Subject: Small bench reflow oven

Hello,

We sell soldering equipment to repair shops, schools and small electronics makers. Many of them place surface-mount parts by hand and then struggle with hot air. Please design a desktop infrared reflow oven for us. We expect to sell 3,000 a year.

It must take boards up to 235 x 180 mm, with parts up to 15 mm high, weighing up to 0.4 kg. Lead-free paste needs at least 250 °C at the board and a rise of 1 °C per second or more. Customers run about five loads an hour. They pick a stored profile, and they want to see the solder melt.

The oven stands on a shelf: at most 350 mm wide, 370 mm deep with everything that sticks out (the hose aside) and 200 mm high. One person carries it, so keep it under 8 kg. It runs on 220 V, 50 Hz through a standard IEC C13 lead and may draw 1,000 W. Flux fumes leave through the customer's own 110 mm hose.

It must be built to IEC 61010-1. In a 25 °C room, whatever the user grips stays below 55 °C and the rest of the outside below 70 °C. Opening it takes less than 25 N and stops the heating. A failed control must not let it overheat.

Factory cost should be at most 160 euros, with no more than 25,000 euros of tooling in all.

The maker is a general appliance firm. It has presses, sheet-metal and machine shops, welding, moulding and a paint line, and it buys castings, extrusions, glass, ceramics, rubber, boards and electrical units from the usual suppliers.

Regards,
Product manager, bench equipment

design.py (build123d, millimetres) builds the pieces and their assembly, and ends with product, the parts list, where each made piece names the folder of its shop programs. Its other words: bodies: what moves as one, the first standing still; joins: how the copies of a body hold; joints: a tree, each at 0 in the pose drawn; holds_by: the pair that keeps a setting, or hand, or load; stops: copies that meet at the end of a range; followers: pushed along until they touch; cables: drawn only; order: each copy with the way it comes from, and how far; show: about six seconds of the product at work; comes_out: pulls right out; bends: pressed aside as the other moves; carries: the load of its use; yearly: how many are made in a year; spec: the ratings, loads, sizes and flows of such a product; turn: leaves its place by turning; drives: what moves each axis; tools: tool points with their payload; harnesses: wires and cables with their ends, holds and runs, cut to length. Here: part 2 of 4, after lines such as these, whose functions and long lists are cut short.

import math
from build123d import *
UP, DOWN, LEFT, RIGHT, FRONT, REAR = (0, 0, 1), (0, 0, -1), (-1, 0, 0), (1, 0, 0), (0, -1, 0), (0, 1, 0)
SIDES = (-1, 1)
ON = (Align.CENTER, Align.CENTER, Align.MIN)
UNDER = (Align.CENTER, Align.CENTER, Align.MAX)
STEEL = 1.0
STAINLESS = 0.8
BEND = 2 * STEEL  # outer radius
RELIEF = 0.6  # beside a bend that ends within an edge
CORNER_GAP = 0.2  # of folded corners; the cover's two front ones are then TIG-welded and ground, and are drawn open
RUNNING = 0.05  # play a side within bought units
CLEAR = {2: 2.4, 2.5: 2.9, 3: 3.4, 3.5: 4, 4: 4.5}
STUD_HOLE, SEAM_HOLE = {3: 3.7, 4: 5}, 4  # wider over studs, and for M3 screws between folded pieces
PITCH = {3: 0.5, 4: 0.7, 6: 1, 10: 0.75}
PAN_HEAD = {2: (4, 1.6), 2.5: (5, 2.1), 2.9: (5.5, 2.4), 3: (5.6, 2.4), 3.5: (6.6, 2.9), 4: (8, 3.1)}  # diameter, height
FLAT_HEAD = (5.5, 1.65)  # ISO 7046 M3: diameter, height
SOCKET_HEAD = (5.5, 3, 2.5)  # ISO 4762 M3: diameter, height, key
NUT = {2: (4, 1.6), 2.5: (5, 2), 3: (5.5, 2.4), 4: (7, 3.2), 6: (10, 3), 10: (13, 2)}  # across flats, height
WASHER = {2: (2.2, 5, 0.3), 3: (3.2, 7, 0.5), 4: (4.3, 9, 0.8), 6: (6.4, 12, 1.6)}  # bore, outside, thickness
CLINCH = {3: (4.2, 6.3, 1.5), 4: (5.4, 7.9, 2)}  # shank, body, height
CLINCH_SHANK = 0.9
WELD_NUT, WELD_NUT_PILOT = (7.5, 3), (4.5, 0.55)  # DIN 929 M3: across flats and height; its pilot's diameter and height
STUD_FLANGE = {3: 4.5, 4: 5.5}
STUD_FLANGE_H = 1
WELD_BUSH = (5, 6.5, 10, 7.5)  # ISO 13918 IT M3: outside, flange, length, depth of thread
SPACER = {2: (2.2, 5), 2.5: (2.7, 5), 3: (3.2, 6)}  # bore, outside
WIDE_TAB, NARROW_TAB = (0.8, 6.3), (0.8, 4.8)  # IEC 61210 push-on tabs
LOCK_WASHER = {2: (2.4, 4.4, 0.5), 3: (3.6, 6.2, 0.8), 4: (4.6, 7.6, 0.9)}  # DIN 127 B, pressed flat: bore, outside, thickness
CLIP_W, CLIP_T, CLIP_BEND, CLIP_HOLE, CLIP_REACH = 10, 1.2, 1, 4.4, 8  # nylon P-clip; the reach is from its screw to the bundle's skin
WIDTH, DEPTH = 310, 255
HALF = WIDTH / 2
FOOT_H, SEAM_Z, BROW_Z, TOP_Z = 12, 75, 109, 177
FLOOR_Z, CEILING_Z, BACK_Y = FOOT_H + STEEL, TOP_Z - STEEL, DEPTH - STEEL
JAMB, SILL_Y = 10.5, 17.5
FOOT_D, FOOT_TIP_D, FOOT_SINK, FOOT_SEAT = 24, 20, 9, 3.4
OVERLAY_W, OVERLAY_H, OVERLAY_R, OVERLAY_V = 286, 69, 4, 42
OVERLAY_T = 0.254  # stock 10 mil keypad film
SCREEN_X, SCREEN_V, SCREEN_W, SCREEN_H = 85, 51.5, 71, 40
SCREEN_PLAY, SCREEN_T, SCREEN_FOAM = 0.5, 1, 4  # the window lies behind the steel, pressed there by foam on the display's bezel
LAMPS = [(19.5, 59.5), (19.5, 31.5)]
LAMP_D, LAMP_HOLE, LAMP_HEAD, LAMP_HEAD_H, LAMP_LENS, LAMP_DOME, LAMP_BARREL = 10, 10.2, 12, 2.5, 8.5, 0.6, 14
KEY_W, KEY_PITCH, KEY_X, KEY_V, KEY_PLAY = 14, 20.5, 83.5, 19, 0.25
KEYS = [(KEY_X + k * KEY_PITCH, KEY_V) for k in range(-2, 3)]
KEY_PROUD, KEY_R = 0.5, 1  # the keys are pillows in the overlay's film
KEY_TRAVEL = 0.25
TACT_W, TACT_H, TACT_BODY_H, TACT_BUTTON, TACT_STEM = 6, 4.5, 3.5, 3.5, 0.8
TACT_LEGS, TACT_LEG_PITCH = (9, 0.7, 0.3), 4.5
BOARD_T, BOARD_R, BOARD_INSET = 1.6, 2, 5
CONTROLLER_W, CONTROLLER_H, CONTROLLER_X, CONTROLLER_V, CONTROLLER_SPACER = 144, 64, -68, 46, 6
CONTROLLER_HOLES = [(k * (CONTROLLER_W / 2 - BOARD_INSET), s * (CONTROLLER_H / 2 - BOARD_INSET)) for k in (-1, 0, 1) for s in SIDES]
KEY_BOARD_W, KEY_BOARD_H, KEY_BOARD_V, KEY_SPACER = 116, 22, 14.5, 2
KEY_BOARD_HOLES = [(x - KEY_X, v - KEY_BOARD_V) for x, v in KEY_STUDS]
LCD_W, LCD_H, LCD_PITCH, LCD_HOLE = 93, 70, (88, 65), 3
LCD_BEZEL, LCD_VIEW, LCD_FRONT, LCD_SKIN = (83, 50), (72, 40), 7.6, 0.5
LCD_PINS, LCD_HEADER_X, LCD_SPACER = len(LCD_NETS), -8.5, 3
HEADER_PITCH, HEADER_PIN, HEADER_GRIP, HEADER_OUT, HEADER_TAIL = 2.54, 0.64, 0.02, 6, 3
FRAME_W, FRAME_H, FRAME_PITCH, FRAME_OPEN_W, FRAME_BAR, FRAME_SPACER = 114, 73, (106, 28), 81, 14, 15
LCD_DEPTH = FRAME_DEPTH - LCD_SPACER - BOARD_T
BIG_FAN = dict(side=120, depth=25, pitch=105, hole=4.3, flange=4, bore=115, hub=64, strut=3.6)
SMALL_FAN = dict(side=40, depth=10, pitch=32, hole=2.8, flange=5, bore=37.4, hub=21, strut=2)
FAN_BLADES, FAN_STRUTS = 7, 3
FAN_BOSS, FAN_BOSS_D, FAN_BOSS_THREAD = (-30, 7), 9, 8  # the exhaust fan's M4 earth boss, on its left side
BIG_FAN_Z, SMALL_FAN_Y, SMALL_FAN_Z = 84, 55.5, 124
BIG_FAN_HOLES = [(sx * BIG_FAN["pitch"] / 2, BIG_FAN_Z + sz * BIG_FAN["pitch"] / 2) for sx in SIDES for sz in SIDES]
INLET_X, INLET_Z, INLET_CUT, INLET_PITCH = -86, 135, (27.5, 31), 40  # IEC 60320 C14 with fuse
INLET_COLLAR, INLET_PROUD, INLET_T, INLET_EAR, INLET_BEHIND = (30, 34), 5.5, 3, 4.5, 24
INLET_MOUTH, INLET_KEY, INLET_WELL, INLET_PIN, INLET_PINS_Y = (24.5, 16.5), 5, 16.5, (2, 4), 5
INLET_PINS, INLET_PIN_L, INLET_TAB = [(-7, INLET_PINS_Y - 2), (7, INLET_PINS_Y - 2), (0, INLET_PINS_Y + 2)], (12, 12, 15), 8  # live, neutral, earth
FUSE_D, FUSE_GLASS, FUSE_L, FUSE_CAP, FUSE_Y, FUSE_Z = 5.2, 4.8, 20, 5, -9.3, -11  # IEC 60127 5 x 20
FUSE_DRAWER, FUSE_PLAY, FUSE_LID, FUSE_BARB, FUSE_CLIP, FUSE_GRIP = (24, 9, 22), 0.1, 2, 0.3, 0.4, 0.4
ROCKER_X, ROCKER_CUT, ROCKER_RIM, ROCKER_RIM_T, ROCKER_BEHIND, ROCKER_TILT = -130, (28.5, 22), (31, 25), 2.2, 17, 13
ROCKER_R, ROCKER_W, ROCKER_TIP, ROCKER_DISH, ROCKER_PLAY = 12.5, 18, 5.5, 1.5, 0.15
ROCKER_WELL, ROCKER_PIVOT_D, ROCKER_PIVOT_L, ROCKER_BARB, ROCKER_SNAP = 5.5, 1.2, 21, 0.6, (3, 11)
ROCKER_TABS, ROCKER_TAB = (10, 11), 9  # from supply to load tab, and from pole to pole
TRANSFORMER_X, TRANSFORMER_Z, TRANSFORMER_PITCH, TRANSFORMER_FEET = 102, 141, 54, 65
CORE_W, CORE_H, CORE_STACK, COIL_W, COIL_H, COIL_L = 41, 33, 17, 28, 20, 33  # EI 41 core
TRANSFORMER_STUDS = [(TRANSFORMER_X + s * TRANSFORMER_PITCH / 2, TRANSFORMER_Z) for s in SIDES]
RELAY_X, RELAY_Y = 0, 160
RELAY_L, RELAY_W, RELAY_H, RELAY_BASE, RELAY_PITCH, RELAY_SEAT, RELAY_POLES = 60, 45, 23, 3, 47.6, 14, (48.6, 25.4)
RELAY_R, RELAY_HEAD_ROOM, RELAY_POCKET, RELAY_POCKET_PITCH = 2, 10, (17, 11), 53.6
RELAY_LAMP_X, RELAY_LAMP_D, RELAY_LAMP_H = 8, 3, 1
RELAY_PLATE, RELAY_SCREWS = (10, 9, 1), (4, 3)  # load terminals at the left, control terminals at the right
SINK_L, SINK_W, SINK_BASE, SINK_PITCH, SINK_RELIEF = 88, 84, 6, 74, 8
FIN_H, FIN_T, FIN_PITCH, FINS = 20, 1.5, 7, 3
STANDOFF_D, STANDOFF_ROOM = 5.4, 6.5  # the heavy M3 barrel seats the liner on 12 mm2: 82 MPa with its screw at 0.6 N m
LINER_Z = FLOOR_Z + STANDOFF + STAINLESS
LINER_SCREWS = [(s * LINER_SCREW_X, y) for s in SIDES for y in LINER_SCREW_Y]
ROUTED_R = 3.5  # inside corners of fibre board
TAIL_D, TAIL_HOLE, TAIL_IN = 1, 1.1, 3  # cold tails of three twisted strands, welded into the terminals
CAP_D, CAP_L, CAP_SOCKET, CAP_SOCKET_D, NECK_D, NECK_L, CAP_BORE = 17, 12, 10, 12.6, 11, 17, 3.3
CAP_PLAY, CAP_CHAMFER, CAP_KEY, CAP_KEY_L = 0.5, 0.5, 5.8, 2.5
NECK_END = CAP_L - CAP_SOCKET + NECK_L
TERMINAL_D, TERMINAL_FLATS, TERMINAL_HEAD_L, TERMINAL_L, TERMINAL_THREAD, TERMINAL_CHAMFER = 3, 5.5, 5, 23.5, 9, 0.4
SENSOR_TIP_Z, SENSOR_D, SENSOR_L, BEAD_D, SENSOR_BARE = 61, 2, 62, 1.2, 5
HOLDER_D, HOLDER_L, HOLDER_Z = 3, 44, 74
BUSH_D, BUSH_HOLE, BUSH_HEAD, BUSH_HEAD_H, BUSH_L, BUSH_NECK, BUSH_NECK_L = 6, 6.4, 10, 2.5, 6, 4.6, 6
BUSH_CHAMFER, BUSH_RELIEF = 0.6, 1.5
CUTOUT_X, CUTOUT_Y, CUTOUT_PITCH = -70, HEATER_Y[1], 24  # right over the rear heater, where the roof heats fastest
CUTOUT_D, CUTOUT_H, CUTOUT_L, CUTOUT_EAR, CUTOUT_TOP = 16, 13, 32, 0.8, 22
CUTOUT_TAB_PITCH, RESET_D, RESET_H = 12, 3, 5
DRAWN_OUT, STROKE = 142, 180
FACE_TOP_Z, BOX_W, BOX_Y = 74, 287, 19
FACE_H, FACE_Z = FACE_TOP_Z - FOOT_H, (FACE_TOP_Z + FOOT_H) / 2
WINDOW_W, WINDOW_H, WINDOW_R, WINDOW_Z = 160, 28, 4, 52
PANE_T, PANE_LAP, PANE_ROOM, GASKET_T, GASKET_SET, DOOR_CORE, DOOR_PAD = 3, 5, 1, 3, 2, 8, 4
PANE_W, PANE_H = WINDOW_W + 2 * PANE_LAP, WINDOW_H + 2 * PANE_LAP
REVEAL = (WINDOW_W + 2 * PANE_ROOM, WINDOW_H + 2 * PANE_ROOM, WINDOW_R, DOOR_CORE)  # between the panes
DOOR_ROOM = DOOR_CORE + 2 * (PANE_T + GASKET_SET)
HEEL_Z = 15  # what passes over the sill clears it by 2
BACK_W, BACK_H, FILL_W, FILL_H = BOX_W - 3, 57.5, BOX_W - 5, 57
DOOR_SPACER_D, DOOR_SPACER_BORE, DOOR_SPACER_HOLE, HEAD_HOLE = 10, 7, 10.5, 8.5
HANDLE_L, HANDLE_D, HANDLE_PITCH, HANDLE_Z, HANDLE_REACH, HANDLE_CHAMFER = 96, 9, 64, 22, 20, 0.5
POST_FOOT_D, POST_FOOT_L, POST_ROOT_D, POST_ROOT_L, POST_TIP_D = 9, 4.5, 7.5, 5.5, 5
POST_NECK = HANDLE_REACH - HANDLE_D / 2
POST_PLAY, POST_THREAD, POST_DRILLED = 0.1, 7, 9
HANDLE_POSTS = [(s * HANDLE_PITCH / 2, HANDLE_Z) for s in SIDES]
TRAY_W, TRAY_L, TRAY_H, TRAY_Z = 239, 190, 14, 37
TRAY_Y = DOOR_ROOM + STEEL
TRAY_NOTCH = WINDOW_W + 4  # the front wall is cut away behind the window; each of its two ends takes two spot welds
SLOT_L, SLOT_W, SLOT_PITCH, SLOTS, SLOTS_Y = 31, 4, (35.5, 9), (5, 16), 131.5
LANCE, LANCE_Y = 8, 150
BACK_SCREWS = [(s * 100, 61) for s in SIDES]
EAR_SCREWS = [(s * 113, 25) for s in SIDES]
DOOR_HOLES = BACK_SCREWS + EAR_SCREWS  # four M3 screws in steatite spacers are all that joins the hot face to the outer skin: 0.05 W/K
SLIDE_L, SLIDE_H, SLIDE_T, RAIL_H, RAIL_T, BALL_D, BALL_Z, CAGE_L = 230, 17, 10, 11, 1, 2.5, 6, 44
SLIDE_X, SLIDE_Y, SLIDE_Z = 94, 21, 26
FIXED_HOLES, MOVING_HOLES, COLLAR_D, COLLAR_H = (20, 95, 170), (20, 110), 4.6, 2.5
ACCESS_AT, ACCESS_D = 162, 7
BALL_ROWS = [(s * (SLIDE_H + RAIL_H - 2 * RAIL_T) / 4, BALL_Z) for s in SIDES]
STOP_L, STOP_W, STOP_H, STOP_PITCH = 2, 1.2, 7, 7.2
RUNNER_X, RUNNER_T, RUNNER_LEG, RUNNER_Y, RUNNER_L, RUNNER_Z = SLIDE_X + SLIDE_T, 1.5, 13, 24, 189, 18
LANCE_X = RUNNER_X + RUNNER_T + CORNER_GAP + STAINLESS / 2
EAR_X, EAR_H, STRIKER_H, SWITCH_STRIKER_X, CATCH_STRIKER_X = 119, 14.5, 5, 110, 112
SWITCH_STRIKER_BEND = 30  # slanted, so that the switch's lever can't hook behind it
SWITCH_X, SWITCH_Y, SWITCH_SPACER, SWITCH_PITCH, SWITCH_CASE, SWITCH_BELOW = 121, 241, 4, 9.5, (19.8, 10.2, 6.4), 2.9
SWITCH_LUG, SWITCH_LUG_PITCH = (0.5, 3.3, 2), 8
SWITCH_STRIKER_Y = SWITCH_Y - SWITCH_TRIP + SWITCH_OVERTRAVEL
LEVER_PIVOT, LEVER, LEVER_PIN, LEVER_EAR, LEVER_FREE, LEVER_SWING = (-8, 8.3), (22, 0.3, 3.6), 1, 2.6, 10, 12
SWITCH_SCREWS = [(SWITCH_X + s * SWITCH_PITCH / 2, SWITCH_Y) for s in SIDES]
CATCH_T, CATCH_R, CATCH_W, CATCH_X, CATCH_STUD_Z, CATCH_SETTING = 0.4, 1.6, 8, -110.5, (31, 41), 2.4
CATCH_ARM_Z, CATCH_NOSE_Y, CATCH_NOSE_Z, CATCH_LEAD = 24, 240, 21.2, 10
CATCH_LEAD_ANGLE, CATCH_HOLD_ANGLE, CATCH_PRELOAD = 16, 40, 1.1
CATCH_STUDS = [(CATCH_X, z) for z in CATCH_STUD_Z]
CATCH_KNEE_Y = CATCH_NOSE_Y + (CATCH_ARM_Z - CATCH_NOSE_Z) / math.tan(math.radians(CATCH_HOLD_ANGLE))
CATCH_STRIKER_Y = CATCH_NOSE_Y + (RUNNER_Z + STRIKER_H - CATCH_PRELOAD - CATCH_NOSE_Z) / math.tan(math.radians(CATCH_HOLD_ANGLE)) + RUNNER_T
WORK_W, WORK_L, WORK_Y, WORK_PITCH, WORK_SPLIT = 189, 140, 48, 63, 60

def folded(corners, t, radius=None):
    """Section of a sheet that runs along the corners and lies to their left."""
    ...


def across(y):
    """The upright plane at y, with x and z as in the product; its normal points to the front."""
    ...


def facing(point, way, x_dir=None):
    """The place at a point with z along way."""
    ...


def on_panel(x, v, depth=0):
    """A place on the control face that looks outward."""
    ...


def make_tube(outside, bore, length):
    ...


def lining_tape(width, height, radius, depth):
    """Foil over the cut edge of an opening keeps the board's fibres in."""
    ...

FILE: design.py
def make_heater_cap():
    """The socket's floor lies on z = 0 and the neck points up."""
    with BuildPart() as cap:
        with Locations((0, 0, -CAP_SOCKET)):
            Cylinder(CAP_D / 2, CAP_L, align=ON)
        Cylinder(NECK_D / 2, NECK_END, align=ON)
        chamfer(cap.edges().group_by(Axis.Z)[0] + cap.edges().group_by(Axis.Z)[-1], CAP_CHAMFER)
        Cylinder(CAP_SOCKET_D / 2, CAP_SOCKET, align=UNDER, mode=Mode.SUBTRACT)
        with BuildSketch():  # keys the terminal's head against the torque of its nuts
            RegularPolygon(CAP_KEY / 2, 6, major_radius=False)
        extrude(amount=CAP_KEY_L, mode=Mode.SUBTRACT)
        Hole(CAP_BORE / 2)
    return cap.part


def make_heater_terminal():
    """The coil's tail is welded into the hexagon head; the M3 shank passes through the cap."""
    with BuildPart() as terminal:
        with BuildSketch():
            RegularPolygon(TERMINAL_FLATS / 2, 6, major_radius=False)
        extrude(amount=-TERMINAL_HEAD_L)
        Cylinder(TERMINAL_D / 2, TERMINAL_L, align=ON)
        chamfer(terminal.edges().group_by(Axis.Z)[-1], TERMINAL_CHAMFER)
        with Locations((0, 0, -TERMINAL_HEAD_L)):
            Cylinder(TAIL_HOLE / 2, TAIL_IN, align=ON, mode=Mode.SUBTRACT)
    return terminal.part


def make_sensor_bush():
    """M6 below the collar; the neck above it is crimped on the sensor tube."""
    with BuildPart() as bush:
        Cylinder(BUSH_D / 2, BUSH_L, align=UNDER)
        chamfer(bush.edges().group_by(Axis.Z)[0], BUSH_CHAMFER)
        with BuildSketch():  # thread relief
            Circle(BUSH_HEAD / 2)
            Circle(BUSH_NECK / 2, mode=Mode.SUBTRACT)
        extrude(amount=-BUSH_RELIEF, mode=Mode.SUBTRACT)
        Cylinder(BUSH_HEAD / 2, BUSH_HEAD_H, align=ON)
        Cylinder(BUSH_NECK / 2, BUSH_HEAD_H + BUSH_NECK_L, align=ON)
        Hole(HOLDER_D / 2)
    return bush.part


def make_sensor_tube():
    return make_tube(HOLDER_D, SENSOR_D, HOLDER_L)


def make_thermocouple():
    with BuildPart() as sensor:
        with Locations((0, 0, BEAD_D / 2)):
            Sphere(BEAD_D / 2)
            Cylinder(BEAD_D / 3, SENSOR_BARE, align=ON)
        with Locations((0, 0, SENSOR_BARE)):
            Cylinder(SENSOR_D / 2, SENSOR_L - SENSOR_BARE, align=ON)
    return sensor.part


def make_cut_out():
    with BuildPart() as cut_out:
        with BuildSketch():
            SlotOverall(CUTOUT_L, CUTOUT_L - CUTOUT_PITCH)
            with GridLocations(CUTOUT_PITCH, 0, 2, 1):
                Circle(CLEAR[3] / 2, mode=Mode.SUBTRACT)
        extrude(amount=CUTOUT_EAR)
        Cylinder(CUTOUT_D / 2, CUTOUT_H, align=ON)
        Cylinder(RESET_D / 2, CUTOUT_H + RESET_H, align=ON)
        with GridLocations(CUTOUT_TAB_PITCH, 0, 2, 1):
            Box(*WIDE_TAB, CUTOUT_TOP, align=ON)
    return cut_out.part


# ---- Drawer


def make_drawer_face():
    with BuildPart() as face:
        extrude(Plane.YZ * folded([(BOX_Y, FACE_TOP_Z), (-STEEL, FACE_TOP_Z), (-STEEL, FOOT_H), (SILL_Y - STEEL, FOOT_H)], STEEL), BOX_W / 2, both=True)
        with BuildSketch(across(0)), Locations((0, FACE_Z)):  # ears that shut on the jambs, with bend reliefs
            RectangleRounded(WIDTH, FACE_H, STEEL)
            Rectangle(BOX_W, FACE_H, mode=Mode.SUBTRACT)
            with GridLocations(BOX_W + RELIEF, FACE_H, 2, 2):
                Rectangle(RELIEF, 2 * BEND + STEEL, mode=Mode.SUBTRACT)
        extrude(amount=STEEL)
        with BuildSketch(across(0)):
            with Locations((0, WINDOW_Z)):
                RectangleRounded(WINDOW_W, WINDOW_H, WINDOW_R)
            with Locations(HANDLE_POSTS):
                Circle(CLEAR[4] / 2)
        extrude(amount=STEEL, mode=Mode.SUBTRACT)
    return face.part


def make_drawer_end():
    """Closes the face's channel; its heel rises clear of the sill."""
    top = FACE_TOP_Z - STEEL
    with BuildPart() as end:
        with BuildSketch() as outline:
            Polygon((0, FLOOR_Z), (SILL_Y - BEND, FLOOR_Z), (SILL_Y - STEEL, HEEL_Z), (BOX_Y, HEEL_Z), (BOX_Y, top), (0, top), align=None)
            fillet(outline.vertices().group_by(Axis.X)[0], STEEL)
        extrude(amount=STEEL)
    return end.part


def make_drawer_back():
    """The door's hot face, in bare stainless steel, spot-welded to the tray's front wall."""
    with BuildPart() as back:
        with BuildSketch():
            with Locations((0, HEEL_Z + BACK_H / 2)):
                RectangleRounded(BACK_W, BACK_H, BEND)
            with Locations((0, WINDOW_Z)):
                RectangleRounded(WINDOW_W, WINDOW_H, WINDOW_R, mode=Mode.SUBTRACT)
            with Locations(DOOR_HOLES):
                Circle(SEAM_HOLE / 2, mode=Mode.SUBTRACT)
        extrude(amount=STEEL)
    return back.part


def door_filling(opening_w, opening_h, radius, thickness, heads=()):
    """One layer of the door's insulation, about the window's middle."""
    with BuildPart() as layer:
        with BuildSketch():
            with Locations((0, HEEL_Z + FILL_H / 2 - WINDOW_Z)):
                Rectangle(FILL_W, FILL_H)
            with Locations((0, -min(opening_h / 2, PANE_H / 2 + PANE_ROOM))):
                RectangleRounded(opening_w, opening_h, radius, align=(Align.CENTER, Align.MIN), mode=Mode.SUBTRACT)
            with Locations([(x, z - WINDOW_Z) for x, z in DOOR_HOLES]):
                Circle(DOOR_SPACER_HOLE / 2, mode=Mode.SUBTRACT)
            for x, z in heads:
                with Locations((x, z - WINDOW_Z)):
                    Circle(HEAD_HOLE / 2, mode=Mode.SUBTRACT)
        extrude(amount=thickness)
    return layer.part


def make_door_core():
    return door_filling(*REVEAL)


def make_window_tape():
    return lining_tape(*REVEAL)


def make_door_pad():
    """Its pocket, open at the top, cradles a pane. The front pad takes the heads of the handle's screws, on the cool side of the core."""
    return door_filling(PANE_W + 2 * PANE_ROOM, FILL_H, ROUTED_R, DOOR_PAD, HANDLE_POSTS)


def make_door_spacer():
    return make_tube(DOOR_SPACER_D, DOOR_SPACER_BORE, DOOR_ROOM)


def make_pane():
    with BuildPart() as pane:
        with BuildSketch():
            RectangleRounded(PANE_W, PANE_H, BEND)
        extrude(amount=PANE_T)
    return pane.part


def glazing_frame():
    with BuildSketch() as frame:
        RectangleRounded(PANE_W, PANE_H, BEND)
        RectangleRounded(WINDOW_W, WINDOW_H, WINDOW_R, mode=Mode.SUBTRACT)
    return frame.sketch


def make_pane_gasket():
    """Silicone sponge, between the cool outer skin and the front pane."""
    with BuildPart() as gasket:
        extrude(glazing_frame(), GASKET_T)
    return gasket.part


def make_hot_gasket():
    """Ceramic fibre paper, between the hot face and the rear pane; the sponge at the front presses the whole stack."""
    with BuildPart() as gasket:
        extrude(glazing_frame(), GASKET_SET)
    return gasket.part


def make_handle_bar():
    with BuildPart() as bar:
        Cylinder(HANDLE_D / 2, HANDLE_L)
        chamfer(bar.edges().filter_by(GeomType.CIRCLE), HANDLE_CHAMFER)
        with BuildSketch(Plane.YZ), GridLocations(0, HANDLE_PITCH, 1, 2):
            Circle((POST_TIP_D + POST_PLAY) / 2)
        extrude(amount=HANDLE_D, mode=Mode.SUBTRACT)
    return bar.part


def make_handle_post():
    with BuildPart() as post:
        with BuildSketch(Plane.XZ):
            Polygon((0, 0), (POST_FOOT_D / 2, 0), (POST_FOOT_D / 2, POST_FOOT_L), (POST_ROOT_D / 2, POST_ROOT_L), (POST_TIP_D / 2, POST_NECK), (POST_TIP_D / 2, HANDLE_REACH), (0, HANDLE_REACH), align=None)
        revolve(axis=Axis.Z)
        Cylinder(4 / 2, POST_THREAD, align=ON, mode=Mode.SUBTRACT)
        Cylinder((4 - PITCH[4]) / 2, POST_DRILLED, align=ON, mode=Mode.SUBTRACT)
    return post.part


def make_tray():
    half, rear, rim = TRAY_W / 2, TRAY_Y + TRAY_L, TRAY_Z + TRAY_H
    with BuildPart() as tray:
        extrude(across(rear - BEND) * folded([(-half, rim), (-half, TRAY_Z), (half, TRAY_Z), (half, rim)], STAINLESS), TRAY_L - 2 * BEND)
        extrude(Plane.YZ * folded([(TRAY_Y, rim), (TRAY_Y, TRAY_Z), (rear, TRAY_Z), (rear, rim)], STAINLESS), half - BEND, both=True)
        with Locations((0, TRAY_Y, TRAY_Z)):
            Box(TRAY_NOTCH, 2 * BEND, TRAY_H, align=ON, mode=Mode.SUBTRACT)
        with BuildSketch(Plane.XY.offset(TRAY_Z)):
            with Locations((0, SLOTS_Y)), GridLocations(*SLOT_PITCH, *SLOTS):
                SlotOverall(SLOT_L, SLOT_W)
            with Locations([(s * (LANCE_X + LANCE / 2), LANCE_Y) for s in SIDES]):
                Rectangle(LANCE, LANCE)
        extrude(amount=STAINLESS, mode=Mode.SUBTRACT)
        with Locations([(s * LANCE_X, LANCE_Y, TRAY_Z + STAINLESS) for s in SIDES]):  # lanced tabs locate the runners
            Box(STAINLESS, LANCE, LANCE + STAINLESS / 2, align=UNDER)
    return tray.part


def runner(striker_x, striker_y, striker_bend=90):
    """The angle between tray and slide, with an ear for the door; its tail is a striker for the drawer switch or the catch."""
    outer, end = RUNNER_X + RUNNER_T, RUNNER_Y + RUNNER_L
    knee_y = striker_y - (striker_x - RUNNER_X) * math.tan(math.radians(90 - striker_bend))
    with BuildPart() as angle:
        extrude(across(end) * folded([(outer, RUNNER_Z), (outer, TRAY_Z), (outer - RUNNER_LEG, TRAY_Z)], RUNNER_T), RUNNER_L)
        extrude(Plane.XY.offset(RUNNER_Z) * folded([(RUNNER_X, RUNNER_Y), (RUNNER_X, TRAY_Y), (EAR_X, TRAY_Y)], RUNNER_T), EAR_H)
        extrude(Plane.XY.offset(RUNNER_Z) * folded([(striker_x, striker_y), (RUNNER_X, knee_y), (RUNNER_X, end)], RUNNER_T), STRIKER_H)
        with BuildSketch(Plane.YZ.offset(RUNNER_X)), Locations([(SLIDE_Y + y, SLIDE_Z) for y in MOVING_HOLES]):
            Circle(CLEAR[3] / 2)
        extrude(amount=RUNNER_T, mode=Mode.SUBTRACT)
        with BuildSketch(across(TRAY_Y)), Locations(EAR_SCREWS[-1]):
            Circle(SEAM_HOLE / 2)
        extrude(amount=-RUNNER_T, mode=Mode.SUBTRACT)
    return angle.part


def make_right_runner():
    return runner(SWITCH_STRIKER_X, SWITCH_STRIKER_Y, SWITCH_STRIKER_BEND)


def make_left_runner():
    return mirror(runner(CATCH_STRIKER_X, CATCH_STRIKER_Y), Plane.YZ)


def make_catch_spring():
    """A leaf on the rear panel. The left striker lifts its nose, which then drops in front of it."""
    nose = Vector(CATCH_NOSE_Y, CATCH_NOSE_Z)
    tip = nose + Vector(-CATCH_LEAD, 0).rotate(Axis.Z, -CATCH_LEAD_ANGLE)
    corners = [tip, nose, (CATCH_KNEE_Y, CATCH_ARM_Z), (BACK_Y, CATCH_ARM_Z), (BACK_Y, CATCH_STUD_Z[-1] + CATCH_W / 2)]
    with BuildPart() as spring:
        extrude(Plane.YZ * folded(corners, CATCH_T, CATCH_R), CATCH_W / 2, both=True)
        with BuildSketch(across(BACK_Y)), Locations([(0, z) for z in CATCH_STUD_Z]):
            SlotCenterToCenter(CATCH_SETTING, CLEAR[3], rotation=90)
        extrude(amount=CATCH_T, mode=Mode.SUBTRACT)
    return spring.part


def slide_channel(height, web, lip):
    """Section of one rail, with its web at one level and its lips at another."""
    inward = math.copysign(RAIL_T, lip - web)
    with BuildSketch() as section:
        with Locations((0, (web + lip) / 2)):
            Rectangle(height, abs(lip - web))
        fillet(section.vertices().group_by(Axis.Y)[0 if web < lip else -1], RAIL_T)
        with Locations((0, (web + lip) / 2 + inward)):
            Rectangle(height - 2 * RAIL_T, abs(lip - web), mode=Mode.SUBTRACT)
    return section.sketch


def make_fixed_rail():
    """Its back lies on z = 0 and its front end at x = 0; it opens toward +z."""
    with BuildPart() as rail:
        extrude(Plane.YZ * slide_channel(SLIDE_H, 0, SLIDE_T - RAIL_T), -SLIDE_L)
        with BuildSketch(Plane.YZ), Locations(BALL_ROWS):
            Circle(BALL_D / 2)
        extrude(amount=-CAGE_L)
        with Locations((-STOP_L / 2, 0)), GridLocations(0, STOP_PITCH, 1, 2):
            Box(STOP_L, STOP_W, STOP_H, align=ON)
        with Locations([(-x, 0) for x in FIXED_HOLES]):
            Hole(CLEAR[3] / 2)
    return rail.part


def make_moving_rail():
    with BuildPart() as rail:
        with BuildSketch(Plane.YZ):
            add(slide_channel(RAIL_H, SLIDE_T, SLIDE_T - STOP_H))
            with Locations(BALL_ROWS):
                Circle(BALL_D / 2 + RUNNING, mode=Mode.SUBTRACT)
        extrude(amount=-SLIDE_L)
        with Locations((-STROKE - 1.5 * STOP_L, 0, SLIDE_T)), GridLocations(0, STOP_PITCH, 1, 2):
            Box(STOP_L, STOP_W, STOP_H, align=UNDER)
        with Locations([(-x, 0, SLIDE_T) for x in MOVING_HOLES]):
            Cylinder(COLLAR_D / 2, COLLAR_H, align=UNDER)
            Cylinder(3 / 2, COLLAR_H, align=UNDER, mode=Mode.SUBTRACT)
        with Locations((-ACCESS_AT, 0)):
            Hole(ACCESS_D / 2)  # lets the fixed rail's screws through
    return rail.part


def make_drawer_switch():
    length, height, thick = SWITCH_CASE
    with BuildPart() as case:
        with Locations((0, height / 2 - SWITCH_BELOW)):
            Box(*SWITCH_CASE, align=ON)
        with GridLocations(SWITCH_PITCH, 0, 2, 1):
            Hole(CLEAR[2] / 2)
        with Locations((*LEVER_PIVOT, thick / 2)):  # ears for the lever
            Box(LEVER_EAR, LEVER_EAR, thick)
            Box(LEVER_EAR, LEVER_EAR, LEVER[2] + 2 * RUNNING, mode=Mode.SUBTRACT)
            Cylinder(LEVER_PIN / 2 + RUNNING, thick, mode=Mode.SUBTRACT)
        with Locations((0, -SWITCH_BELOW - SWITCH_LUG[1] / 2, thick / 2)), GridLocations(SWITCH_LUG_PITCH, 0, 3, 1):
            Box(*SWITCH_LUG)
    return case.part


def make_drawer_switch_lever():
    thick = SWITCH_CASE[2]
    with BuildPart() as lever, Locations(Location((*LEVER_PIVOT, thick / 2), (0, 0, LEVER_FREE))):
        Box(*LEVER, align=(Align.MIN, Align.CENTER, Align.CENTER))
        Cylinder(LEVER_PIN / 2, thick)
    return lever.part


# ---- Control face and electronics


def overlay_outline():
    with BuildSketch() as outline:
        with Locations((0, OVERLAY_V)):
            RectangleRounded(OVERLAY_W, OVERLAY_H, OVERLAY_R)
        with Locations((SCREEN_X, SCREEN_V)):
            RectangleRounded(SCREEN_W, SCREEN_H, STEEL, mode=Mode.SUBTRACT)
        with Locations(LAMPS):
            Circle(LAMP_HOLE / 2, mode=Mode.SUBTRACT)
    return outline.sketch


def key_pillow():
    with BuildPart() as pillow:
        with BuildSketch():
            RectangleRounded(KEY_W, KEY_W, KEY_R)
        extrude(amount=KEY_PROUD, taper=45)
    return pillow.part


def make_overlay():
    """One film, unbroken over the keys; the cover's powder and the film's adhesive give each key's pillow its play over the switch."""
    pillow = key_pillow()
    with BuildPart() as overlay:
        extrude(overlay_outline(), OVERLAY_T)
        with Locations([(x, v, OVERLAY_T) for x, v in KEYS]):
            add(pillow)
        with Locations(KEYS):
            add(pillow, mode=Mode.SUBTRACT)
    return overlay.part


def make_display_window():
    with BuildPart() as window:
        with BuildSketch():
            RectangleRounded(*LCD_BEZEL, STEEL)
        extrude(amount=SCREEN_T)
    return window.part


def make_display_gasket():
    with BuildPart() as gasket:
        with BuildSketch():
            RectangleRounded(*LCD_BEZEL, STEEL)
            RectangleRounded(*[size + 2 * SCREEN_PLAY for size in LCD_VIEW], STEEL, mode=Mode.SUBTRACT)
        extrude(amount=SCREEN_FOAM)
    return gasket.part


def make_key_switch():
    with BuildPart() as body:
        Box(TACT_W, TACT_W, TACT_BODY_H, align=ON)
        with GridLocations(0, TACT_LEG_PITCH, 1, 2):
            Box(*TACT_LEGS, align=ON)
        with Locations((0, 0, TACT_BODY_H)):
            Cylinder(TACT_BUTTON / 2 + RUNNING, TACT_STEM + KEY_TRAVEL, align=UNDER, mode=Mode.SUBTRACT)
    return body.part


def make_key_switch_button():
    with BuildPart() as button, Locations((0, 0, TACT_H)):
        Cylinder(TACT_BUTTON / 2, TACT_H - TACT_BODY_H + TACT_STEM, align=UNDER)
    return button.part


def bare_board(width, height, holes):
    with BuildPart() as board:
        with BuildSketch():
            RectangleRounded(width, height, BOARD_R)
            with Locations(holes):
                Circle(STUD_HOLE[3] / 2, mode=Mode.SUBTRACT)
        extrude(amount=BOARD_T)
    return board.part


def make_key_board():
    return bare_board(KEY_BOARD_W, KEY_BOARD_H, KEY_BOARD_HOLES)


def make_controller():
    return bare_board(CONTROLLER_W, CONTROLLER_H, CONTROLLER_HOLES)

def make_display_frame():
    """A U behind the display, open at its pin row."""
    with BuildPart() as frame:
        with BuildSketch():
            RectangleRounded(FRAME_W, FRAME_H, BEND)
            with Locations((0, FRAME_BAR)):
                RectangleRounded(FRAME_OPEN_W, FRAME_H, BEND, mode=Mode.SUBTRACT)
            with GridLocations(*LCD_PITCH, 2, 2):
                Circle(CLEAR[2.5] / 2, mode=Mode.SUBTRACT)
            with GridLocations(*FRAME_PITCH, 2, 2):
                Circle(STUD_HOLE[3] / 2, mode=Mode.SUBTRACT)
        extrude(amount=STEEL)
    return frame.part


def make_display_board():
    with BuildPart() as board:
        with BuildSketch():
            Rectangle(LCD_W, LCD_H)
            with GridLocations(*LCD_PITCH, 2, 2):
                Circle(LCD_HOLE / 2, mode=Mode.SUBTRACT)
            with Locations((LCD_HEADER_X, LCD_PITCH[1] / 2)), GridLocations(HEADER_PITCH, 0, LCD_PINS, 1):
                Circle(0.5, mode=Mode.SUBTRACT)
        extrude(amount=-BOARD_T)
        with Locations((0, 0, -BOARD_T)), GridLocations(0.4 * LCD_W, 0, 2, 1):
            Cylinder(8, 2, align=UNDER)  # driver chips under epoxy
    return board.part


def make_header_pins():
    with BuildPart() as pins, Locations((0, 0, -HEADER_TAIL)), GridLocations(0, HEADER_PITCH, 1, LCD_PINS):
        Box(HEADER_PIN, HEADER_PIN, HEADER_TAIL + HEADER_PITCH + HEADER_OUT, align=ON)
    return pins.part


def make_header_bar():
    with BuildPart() as bar:
        with BuildSketch():
            Rectangle(HEADER_PITCH, LCD_PINS * HEADER_PITCH)
            with GridLocations(0, HEADER_PITCH, 1, LCD_PINS):
                Rectangle(HEADER_PIN - HEADER_GRIP, HEADER_PIN - HEADER_GRIP, mode=Mode.SUBTRACT)
            with GridLocations(HEADER_PITCH, HEADER_PITCH, 2, LCD_PINS - 1):
                Rectangle(HEADER_PITCH / 4, HEADER_PITCH / 4, rotation=45, mode=Mode.SUBTRACT)  # where the strip snaps
        extrude(amount=HEADER_PITCH)
    return bar.part


def make_display_bezel():
    with BuildPart() as bezel:
        Box(*LCD_BEZEL, LCD_FRONT, align=ON)
        Box(LCD_BEZEL[0] - 2 * LCD_SKIN, LCD_BEZEL[1] - 2 * LCD_SKIN, LCD_FRONT - LCD_SKIN, align=ON, mode=Mode.SUBTRACT)
        Box(*LCD_VIEW, LCD_FRONT, align=ON, mode=Mode.SUBTRACT)
    return bezel.part


def make_display_screen():
    with BuildPart() as screen:
        Box(LCD_BEZEL[0] - 2 * LCD_SKIN, LCD_BEZEL[1] - 2 * LCD_SKIN, LCD_FRONT - LCD_SKIN, align=ON)
    return screen.part


def make_lamp():
    with BuildPart() as bezel:
        Cylinder(LAMP_HEAD / 2, LAMP_HEAD_H, align=ON)
        fillet(bezel.edges().group_by(Axis.Z)[-1], LAMP_HEAD_H / 2)
        Cylinder(LAMP_D / 2, LAMP_BARREL, align=UNDER)
        Cylinder(LAMP_LENS / 2, LAMP_HEAD_H, align=ON, mode=Mode.SUBTRACT)
    return bezel.part


def make_lamp_lens():
    with BuildPart() as lens:
        Cylinder(LAMP_LENS / 2, LAMP_HEAD_H + LAMP_DOME, align=ON)
        fillet(lens.edges().group_by(Axis.Z)[-1], LAMP_DOME)
    return lens.part


def sink_section():
    with BuildSketch() as section:
        Rectangle(SINK_W, SINK_BASE, align=(Align.CENTER, Align.MIN))
        with Locations([(s * ((SINK_W - FIN_T) / 2 - k * FIN_PITCH), SINK_BASE) for s in SIDES for k in range(FINS)]):
            Rectangle(FIN_T, FIN_H, align=(Align.CENTER, Align.MIN))
    return section.sketch


def make_heat_sink():
    with BuildPart() as sink:
        extrude(Plane.YZ * sink_section(), SINK_L / 2, both=True)
        with GridLocations(RELAY_PITCH, 0, 2, 1):
            Hole(4 / 2)
        with Locations(Rotation(180, 0, 0)), GridLocations(SINK_PITCH, 0, 2, 1):
            CounterSinkHole(STUD_HOLE[4] / 2, SINK_RELIEF / 2, counter_sink_angle=90)  # clears the studs' flanges
    return sink.part


def make_relay_base():
    with BuildPart() as base:
        with BuildSketch():
            RectangleRounded(RELAY_L, RELAY_W, RELAY_R)
            with Locations((-RELAY_PITCH / 2, 0)):
                Circle(CLEAR[4] / 2, mode=Mode.SUBTRACT)
            SlotCenterPoint((RELAY_L / 2, 0), (RELAY_PITCH / 2, 0), CLEAR[4], mode=Mode.SUBTRACT)
        extrude(amount=RELAY_BASE)
    return base.part


def make_relay():
    with BuildPart() as body:
        with BuildSketch(Plane.XY.offset(RELAY_BASE)):
            RectangleRounded(RELAY_L - 1, RELAY_W - 1, RELAY_R)
        extrude(amount=RELAY_H - RELAY_BASE)
        fillet(body.edges().group_by(Axis.Z)[-1], 0.8)
        with BuildSketch():
            for s in SIDES:
                SlotCenterPoint((s * RELAY_L / 2, 0), (s * RELAY_PITCH / 2, 0), RELAY_HEAD_ROOM)
        extrude(amount=RELAY_H, mode=Mode.SUBTRACT)
        with Locations((0, 0, RELAY_SEAT)), GridLocations(RELAY_POCKET_PITCH, RELAY_POLES[1], 2, 2):
            Box(*RELAY_POCKET, RELAY_H, align=ON, mode=Mode.SUBTRACT)
        add(make_relay_lamp(), mode=Mode.SUBTRACT)
    return body.part


def make_relay_lamp():
    with BuildPart() as lamp, Locations((RELAY_LAMP_X, 0, RELAY_H)):
        Cylinder(RELAY_LAMP_D / 2, RELAY_LAMP_H, align=UNDER)
    return lamp.part


def make_relay_terminals():
    with BuildPart() as terminals:
        for side, d in zip(SIDES, RELAY_SCREWS):
            with Locations((side * RELAY_POLES[0] / 2, 0, RELAY_SEAT + RELAY_PLATE[2])), GridLocations(0, RELAY_POLES[1], 1, 2):
                Box(*RELAY_PLATE, align=UNDER)
                Cylinder(d, 0.7 * d, align=ON)
                with Locations((0, 0, 0.7 * d)), PolarLocations(0, 2, angular_range=180):
                    Box(0.3 * d, 1.3 * d, 0.6 * d, mode=Mode.SUBTRACT)
    return terminals.part


def make_transformer():
    """Core in its strap, with the feet on z = 0."""
    with BuildPart() as core:
        with BuildSketch():
            RectangleRounded(TRANSFORMER_FEET, CORE_STACK, 3)
            with GridLocations(TRANSFORMER_PITCH, 0, 2, 1):
                Circle(STUD_HOLE[3] / 2, mode=Mode.SUBTRACT)
        extrude(amount=STEEL)
        Box(CORE_W + 2 * STEEL, CORE_STACK, CORE_H + 2 * STEEL, align=ON)
        with Locations((0, 0, STEEL + CORE_H / 2)):
            Box(COIL_W, COIL_L, COIL_H, mode=Mode.SUBTRACT)
    return core.part


def make_transformer_winding():
    with BuildPart() as winding:
        with BuildSketch(Plane.XY.offset(STEEL + CORE_H / 2)):
            RectangleRounded(COIL_W, COIL_L, 5)
        extrude(amount=COIL_H / 2, both=True)
    return winding.part


def make_fan_frame(side, depth, pitch, hole, flange, bore, hub, strut):
    """The outlet, with its struts, lies on z = 0; air flows toward -z."""
    with BuildPart() as frame:
        with BuildSketch(Plane.XY, Plane.XY.offset(depth - flange)):
            RectangleRounded(side, side, 0.4 * (side - pitch))
        extrude(amount=flange)
        Cylinder(side / 2 - 0.2, depth, align=ON)
        Hole(bore / 2)
        Cylinder(hub / 2, strut, align=ON)
        with PolarLocations((bore + hub) / 4, FAN_STRUTS, -90):
            Box((bore - hub) / 2 + 1, 1.3 * strut, strut, align=ON)
        with GridLocations(pitch, pitch, 2, 2):
            Hole(hole / 2)
    return frame.part


def make_exhaust_fan():
    side = Plane.YZ.offset(BIG_FAN["side"] / 2)
    with BuildPart() as frame:
        with BuildSketch(side), Locations(FAN_BOSS):
            Circle(FAN_BOSS_D / 2)
        extrude(amount=-2 * FAN_BOSS_THREAD)
        Cylinder(BIG_FAN["bore"] / 2 + STEEL, BIG_FAN["depth"], align=ON, mode=Mode.SUBTRACT)
        add(make_fan_frame(**BIG_FAN))
        with BuildSketch(side), Locations(FAN_BOSS):
            Circle(4 / 2)
        extrude(amount=-FAN_BOSS_THREAD, mode=Mode.SUBTRACT)
    return frame.part


def make_fan_rotor(depth, bore, hub, strut, **frame):
    low, high, tip = strut + 0.4, depth - 0.5, 0.485 * bore
    middle = (low + high) / 2
    with BuildPart() as blade:
        for radius, lean in ((0.4 * hub, 48), (tip + 1, 30)):
            c, s = math.cos(math.radians(lean)), math.sin(math.radians(lean))
            with BuildSketch(Plane((radius, 0, middle), (0, c, s), RIGHT)):
                Rectangle((high - low - 1.5) / s, 0.3 * strut)
        loft()
        Cylinder(tip, depth, align=ON, mode=Mode.INTERSECT)
    with BuildPart() as rotor:
        with Locations((0, 0, low)):
            Cylinder(hub / 2, high - low, align=ON)
        with PolarLocations(0, FAN_BLADES):
            add(blade.part)
    return rotor.part


def make_mains_inlet():
    (width, height), tip = INLET_COLLAR, INLET_PITCH / 2 + INLET_EAR + STEEL
    with BuildPart() as inlet:
        with BuildSketch() as ears:
            Polygon((tip, 0), (width / 2, height / 2 - BEND), (-width / 2, height / 2 - BEND), (-tip, 0), (-width / 2, BEND - height / 2), (width / 2, BEND - height / 2), align=None)
            fillet(ears.vertices().group_by(Axis.Y)[1], INLET_EAR)
        extrude(amount=INLET_T)
        with Locations((0, 0, INLET_T)), GridLocations(INLET_PITCH, 0, 2, 1):
            CounterSinkHole(CLEAR[3] / 2, 3 / 2 + FLAT_HEAD[1], counter_sink_angle=90)
        with BuildSketch():
            RectangleRounded(width, height, BEND)
        extrude(amount=INLET_PROUD)
        fillet(inlet.edges().group_by(Axis.Z)[-1], STEEL)
        with BuildSketch():
            RectangleRounded(INLET_CUT[0] - 0.4, INLET_CUT[1] - 0.4, BEND)
        extrude(amount=-INLET_BEHIND)
        with BuildSketch(Plane.XY.offset(INLET_PROUD)) as well:  # IEC 60320 C14
            with Locations((0, INLET_PINS_Y)):
                Rectangle(*INLET_MOUTH)
            chamfer(well.vertices().group_by(Axis.Y)[-1], INLET_KEY)
        extrude(amount=-INLET_WELL, mode=Mode.SUBTRACT)
        with Locations((0, FUSE_Y, INLET_PROUD)):
            Box(*FUSE_DRAWER, align=UNDER, mode=Mode.SUBTRACT)
            Box(FUSE_L / 3, FUSE_DRAWER[1], 2 * FUSE_LID, align=(Align.CENTER, Align.MIN, Align.MAX), mode=Mode.SUBTRACT)  # for a blade to lift the drawer
    return inlet.part


def make_inlet_contacts():
    """Pins in the well, and push-on tabs behind."""
    with BuildPart() as contacts:
        for place, length in zip(INLET_PINS, INLET_PIN_L):
            with Locations((*place, INLET_PROUD - INLET_WELL)):
                Box(*INLET_PIN, length, align=ON)
            chamfer(contacts.edges(Select.LAST).group_by(Axis.Z)[-1], INLET_PIN[0] / 4)
        with Locations((0, 0, -INLET_BEHIND)), Locations(INLET_PINS):
            Box(*NARROW_TAB, INLET_TAB, align=UNDER)
    return contacts.part


def make_fuse_clip():
    """Two of these put the fuse between the live pin and its tab; their jaws close past its middle."""
    foot, bore = INLET_PROUD - FUSE_DRAWER[2] - FUSE_Z, FUSE_D - FUSE_GRIP
    with BuildPart() as jaws:
        with BuildSketch(Plane.YZ):
            Circle(bore / 2 + FUSE_CLIP)
            Rectangle(2 * FUSE_CLIP, -foot, align=(Align.CENTER, Align.MAX))
            Circle(bore / 2, mode=Mode.SUBTRACT)
            Rectangle(bore - 2 * FUSE_BARB, FUSE_D, align=(Align.CENTER, Align.MIN), mode=Mode.SUBTRACT)
        extrude(amount=FUSE_CAP / 2 - FUSE_CLIP, both=True)
    return jaws.part


def make_fuse_drawer():
    """A lid with a web that carries the fuse by its middle."""
    width, height, depth = (size - 2 * FUSE_PLAY for size in FUSE_DRAWER)
    with BuildPart() as drawer:
        with Locations((0, FUSE_Y, INLET_PROUD)):
            Box(width, height, FUSE_LID, align=UNDER)
            Box(FUSE_L - 2 * FUSE_CAP - 2 * FUSE_PLAY, height, depth, align=UNDER)
        with BuildSketch(Plane.YZ), Locations((FUSE_Y, FUSE_Z)):
            Circle(FUSE_GLASS / 2)
            Rectangle(height, FUSE_GLASS - 2 * FUSE_BARB, align=(Align.MAX, Align.CENTER))
        extrude(amount=FUSE_L, both=True, mode=Mode.SUBTRACT)
    return drawer.part


def make_fuse():
    with BuildPart() as fuse:
        Cylinder(FUSE_GLASS / 2, FUSE_L)
        with Locations([(0, 0, s * (FUSE_L - FUSE_CAP) / 2) for s in SIDES]):
            Cylinder(FUSE_D / 2, FUSE_CAP)
    return fuse.part


def make_mains_switch():
    (length, width), (crest, heel) = ROCKER_CUT, ROCKER_SNAP
    root = length / 2 - ROCKER_PLAY
    with BuildPart() as housing:
        with BuildSketch():
            RectangleRounded(*ROCKER_RIM, 1)
        extrude(amount=ROCKER_RIM_T)
        chamfer(housing.edges().group_by(Axis.Z)[-1], 0.5)
        Box(length - 2 * ROCKER_PLAY, width - 2 * ROCKER_PLAY, ROCKER_BEHIND, align=UNDER)
        with BuildSketch(Plane.XZ):  # snap wedges
            Polygon((root, -STEEL), (root, -heel), (length / 2 + ROCKER_BARB, -crest), ((length + ROCKER_BARB) / 2, -STEEL), align=None)
            mirror(about=Plane.YZ)
        extrude(amount=width / 4, both=True)
        with Locations((0, 0, -ROCKER_WELL)):
            Box(2 * (ROCKER_R + ROCKER_PLAY), ROCKER_W + 2 * ROCKER_PLAY, length, align=ON, mode=Mode.SUBTRACT)
        with Locations((0, 0, ROCKER_RIM_T / 2)):
            Cylinder(ROCKER_PIVOT_D / 2 + RUNNING, ROCKER_PIVOT_L + 2 * RUNNING, rotation=(90, 0, 0), mode=Mode.SUBTRACT)
        with Locations((ROCKER_TABS[0] / 2, 0, -ROCKER_BEHIND)), GridLocations(*ROCKER_TABS, 2, 2):
            Box(*WIDE_TAB, ROCKER_TAB, align=UNDER)
    return housing.part


def make_mains_rocker():
    """It stands level, with its pivot on the y axis."""
    with BuildPart() as rocker:
        with BuildSketch(Plane.XZ):
            with BuildLine():
                ThreePointArc((ROCKER_R, ROCKER_TIP), (0, ROCKER_TIP - ROCKER_DISH), (-ROCKER_R, ROCKER_TIP))
                Polyline((-ROCKER_R, ROCKER_TIP), (-ROCKER_R, -ROCKER_RIM_T), (ROCKER_R, -ROCKER_RIM_T), (ROCKER_R, ROCKER_TIP))
            make_face()
            Circle(ROCKER_R, mode=Mode.INTERSECT)
        extrude(amount=ROCKER_W / 2, both=True)
        Cylinder(ROCKER_PIVOT_D / 2, ROCKER_PIVOT_L, rotation=(90, 0, 0))
    return rocker.part


# ---- Standard parts


def make_foot():
    with BuildPart() as foot:
        Cone(FOOT_TIP_D / 2, FOOT_D / 2, FOOT_H, align=ON)
        fillet(foot.edges().group_by(Axis.Z)[0], 1.2)
        Hole(4.3 / 2)
        Cylinder(FOOT_SINK / 2, FOOT_H - FOOT_SEAT, align=ON, mode=Mode.SUBTRACT)
    return foot.part


def cross_recess(d):
    with BuildSketch() as cross:
        Rectangle(d, d / 4)
        Rectangle(d / 4, d)
    return cross.sketch


def make_pan_screw(d, length, tapping=False):
    head, high = PAN_HEAD[d]
    point, tip = (0.8 * d, 0.1 * d) if tapping else (0.12 * d, 0.38 * d)
    with BuildPart() as screw:
        with BuildSketch(Plane.XZ) as half:
            Polygon((0, -length), (tip, -length), (d / 2, point - length), (d / 2, 0), (head / 2, 0), (head / 2, high), (0, high), align=None)
            fillet(half.vertices().sort_by_distance((head / 2, high))[0], 0.55 * high)
        revolve(axis=Axis.Z)
        extrude(Plane.XY.offset(high) * cross_recess(d), -0.6 * high, mode=Mode.SUBTRACT)
    return screw.part


def make_countersunk_screw(d, length):
    head, high = FLAT_HEAD
    with BuildPart() as screw:
        Cone(d / 2, d / 2 + high, high, align=UNDER)
        Cylinder(head / 2, high, align=UNDER, mode=Mode.INTERSECT)
        Cylinder(d / 2, length, align=UNDER)
        extrude(cross_recess(d), -0.4 * d, mode=Mode.SUBTRACT)
    return screw.part


def make_socket_screw(d, length):
    head, high, key = SOCKET_HEAD
    with BuildPart() as screw:
        Cylinder(head / 2, high, align=ON)
        Cylinder(d / 2, length, align=UNDER)
        chamfer(screw.edges().group_by(Axis.Z)[0] + screw.edges().group_by(Axis.Z)[-1], 0.1 * d)
        with BuildSketch(Plane.XY.offset(high)):
            RegularPolygon(key / 2, 6, major_radius=False)
        extrude(amount=-0.55 * high, mode=Mode.SUBTRACT)
    return screw.part


def make_nut(d):
    flats, high = NUT[d]
    with BuildPart() as nut:
        with BuildSketch():
            RegularPolygon(flats / 2, 6, major_radius=False)
            Circle(d / 2, mode=Mode.SUBTRACT)
        extrude(amount=high)
    return nut.part


def make_washer(d):
    bore, outside, thick = WASHER[d]
    return make_tube(outside, bore, thick)


def make_lock_washer(d):
    bore, outside, thick = LOCK_WASHER[d]
    with BuildPart() as washer:
        add(make_tube(outside, bore, thick))
        with Locations(Location((outside / 2, 0, thick / 2), (30, 0, 0))):
            Box(outside / 2, thick / 3, 4 * thick, mode=Mode.SUBTRACT)
    return washer.part


def make_cable_clip(d):
    """Its screw stands on the z axis; the bundle runs along y on the -x side."""
    loop, bend, upper = (d + CLIP_T) / 2, CLIP_BEND + CLIP_T / 2, 1.5 * CLIP_T + CORNER_GAP
    x, z = -CLIP_REACH - d / 2, CLIP_T + d / 2
    fall = math.degrees(math.asin((z - upper - bend) / (loop + bend)))
    heel = x + (loop + bend) * math.cos(math.radians(fall))
    with BuildPart() as clip:
        with BuildLine(Plane.XZ):
            Line((CLIP_W / 2, CLIP_T / 2), (x, CLIP_T / 2))
            CenterArc((x, z), loop, -90, -270 - fall)
            CenterArc((heel, upper + bend), bend, 180 - fall, 90 + fall)
            Line((heel, upper), (CLIP_W / 2, upper))
        with BuildSketch(Plane((CLIP_W / 2, 0, CLIP_T / 2), REAR, LEFT)):
            Rectangle(CLIP_W, CLIP_T)
        sweep()
        Hole(CLIP_HOLE / 2)
        fillet(clip.edges().filter_by(Axis.Z).group_by(Axis.X)[-1], 0.4 * CLIP_W)
    return clip.part


def make_spacer(d, length):
    bore, outside = SPACER[d]
    return make_tube(outside, bore, length)


def make_clinch_nut(d):
    shank, body, high = CLINCH[d]
    with BuildPart() as nut:
        Cylinder(body / 2, high, align=ON)
        Cylinder(shank / 2, CLINCH_SHANK, align=UNDER)
        Hole(d / 2)
    return nut.part


def make_clinch_stud(d, length):
    """The sheet's far face lies on z = 0; the head that is sunk flush in it is left out"""
    with BuildPart() as stud:
        Cylinder(d / 2, length, align=ON)
        chamfer(stud.edges().group_by(Axis.Z)[-1], 0.12 * d)
    return stud.part


def make_clinch_standoff(d, length):
    """The sheet's far face lies on z = 0; the head that is sunk flush in it is left out"""
    return make_tube(STANDOFF_D, d, length)


def make_weld_bush():
    outside, flange, length, depth = WELD_BUSH
    with BuildPart() as bush:
        Cylinder(flange / 2, STUD_FLANGE_H, align=ON)
        Cylinder(outside / 2, length, align=ON)
        with Locations((0, 0, length)):
            Hole(3 / 2, depth)
    return bush.part


def make_weld_nut():
    (flats, high), (pilot, deep) = WELD_NUT, WELD_NUT_PILOT
    with BuildPart() as nut:
        with BuildSketch():
            RegularPolygon(flats / 2, 6, major_radius=False)
        extrude(amount=high)
        Cylinder(pilot / 2 - RUNNING, deep, align=UNDER)
        Hole(3 / 2)
    return nut.part


def make_weld_stud(d, length):
    with BuildPart() as stud:
        Cylinder(STUD_FLANGE[d] / 2, STUD_FLANGE_H, align=ON)
        Cylinder(d / 2, length, align=ON)
        chamfer(stud.edges().group_by(Axis.Z)[-1], 0.1 * d)
    return stud.part


# ---- The work in the tray; places are on one pair of boards, from the middle of its front edge

WORK_HOLES = [(s * 27.5, y) for s in SIDES for y in (5, 54, 66, 135)] + [(22.5, 35)]
WORK_PINS = [(x, 7.5) for x in (-8, -4, 3, 7, 13, 17, 21)] + [(x, 67) for x in (-20, -16, -12, -8, 15, 19)]
WORK_PADS = [(-25.5, 20, 9, 12), (19, 34, 12, 28)]  # x, y, width, length
WORK_CHIPS = [(-11.5, 112, 10, 10, 1.5), (17.5, 97, 10, 13, 4), (-24.5, 84, 9, 4, 1.6), (-4.5, 79, 9, 4, 1.6), (4, 102, 3, 6, 1.2), (-23, 100, 3, 5, 1.2), (12, 124, 7, 7, 4), (-15, 128, 6, 4, 1.6)]


def make_work_panel():
    with BuildPart() as panel:
        with BuildSketch():
            Rectangle(WORK_W, WORK_L, align=(Align.CENTER, Align.MIN))
            with GridLocations(WORK_PITCH, 0, 3, 1):
                with Locations(WORK_HOLES):
                    Circle(1.6, mode=Mode.SUBTRACT)
                with Locations(WORK_PINS):
                    Circle(0.7, mode=Mode.SUBTRACT)
            with Locations((0, WORK_SPLIT)), GridLocations(WORK_PITCH, 0, 4, 1):
                SlotOverall(16, 1.6, mode=Mode.SUBTRACT)
        extrude(amount=BOARD_T)
        with BuildSketch(Plane.XY.offset(BOARD_T)):  # score lines
            with Locations((0, WORK_SPLIT)):
                Rectangle(WORK_W, 0.5)
            with Locations((0, WORK_L / 2)), GridLocations(WORK_PITCH, 0, 2, 1):
                Rectangle(0.5, WORK_L)
        extrude(amount=-0.4, mode=Mode.SUBTRACT)
    return panel.part


def make_work_solder():
    with BuildPart() as solder:
        with BuildSketch(), GridLocations(WORK_PITCH, 0, 3, 1):
            for x, y, width, length in WORK_PADS:
                with Locations((x, y)):
                    Rectangle(width, length)
            with Locations(WORK_HOLES[-1]):
                Circle(1.6, mode=Mode.SUBTRACT)
            with Locations(WORK_PINS):
                Circle(1.5)
                Circle(0.7, mode=Mode.SUBTRACT)
        extrude(amount=0.15)
    return solder.part


def make_work_chips():
    with BuildPart() as chips, GridLocations(WORK_PITCH, 0, 3, 1):
        for x, y, *size in WORK_CHIPS:
            with Locations((x, y)):
                Box(*size, align=ON)
    return chips.part


# ---- Places

DRAWER = Location((0, -DRAWN_OUT, 0))
INLET = facing((INLET_X, DEPTH, INLET_Z), REAR, RIGHT)
ROCKER = facing((ROCKER_X, DEPTH, INLET_Z), REAR, UP)
EXHAUST_FAN = facing((0, BACK_Y, BIG_FAN_Z), FRONT, LEFT)
ELECTRONICS_FAN = facing((HALF - STEEL - SMALL_FAN["depth"], SMALL_FAN_Y, SMALL_FAN_Z), RIGHT, FRONT)
TRANSFORMER = facing((TRANSFORMER_X, BACK_Y, TRANSFORMER_Z), FRONT, RIGHT)
RELAY = facing((RELAY_X, RELAY_Y, CEILING_Z - SINK_BASE), DOWN, RIGHT)
DISPLAY = on_panel(SCREEN_X, SCREEN_V, LCD_DEPTH)
DRAWER_SWITCH = facing((SWITCH_X, SWITCH_Y, FLOOR_Z + SWITCH_SPACER), UP, LEFT)
SLIDES = [facing((s * SLIDE_X, SLIDE_Y, SLIDE_Z), (s, 0, 0), FRONT) for s in SIDES]
LINER_SEATS = [Location((x, y, LINER_Z + STAINLESS)) for x, y in LINER_SCREWS]
SWITCH_SEATS = [facing((x, y, FOOT_H), DOWN) for x, y in SWITCH_SCREWS]
REAR_SEATS = [facing((x, BACK_Y - t, z), FRONT, RIGHT) for studs, t in ((TRANSFORMER_STUDS, STEEL), (CATCH_STUDS, CATCH_T)) for x, z in studs]
SLIDE_SEATS = [facing((s * (SLIDE_X - STAINLESS), SLIDE_Y + y, SLIDE_Z), (-s, 0, 0), REAR) for s in SIDES for y in FIXED_HOLES]
RUNNER_SEATS = [DRAWER * facing((s * (RUNNER_X + RUNNER_T), SLIDE_Y + y, SLIDE_Z), (s, 0, 0)) for s in SIDES for y in MOVING_HOLES]
DOOR_SEATS = [DRAWER * facing((x, TRAY_Y + t, z), REAR, RIGHT) for screws, t in ((BACK_SCREWS, 0), (EAR_SCREWS, RUNNER_T)) for x, z in screws]
HANDLE_SEATS = [DRAWER * facing((x, 0, z), REAR) for x, z in HANDLE_POSTS]
FAN_SEATS = [facing((x, BACK_Y - BIG_FAN["flange"], z), FRONT) for x, z in BIG_FAN_HOLES]
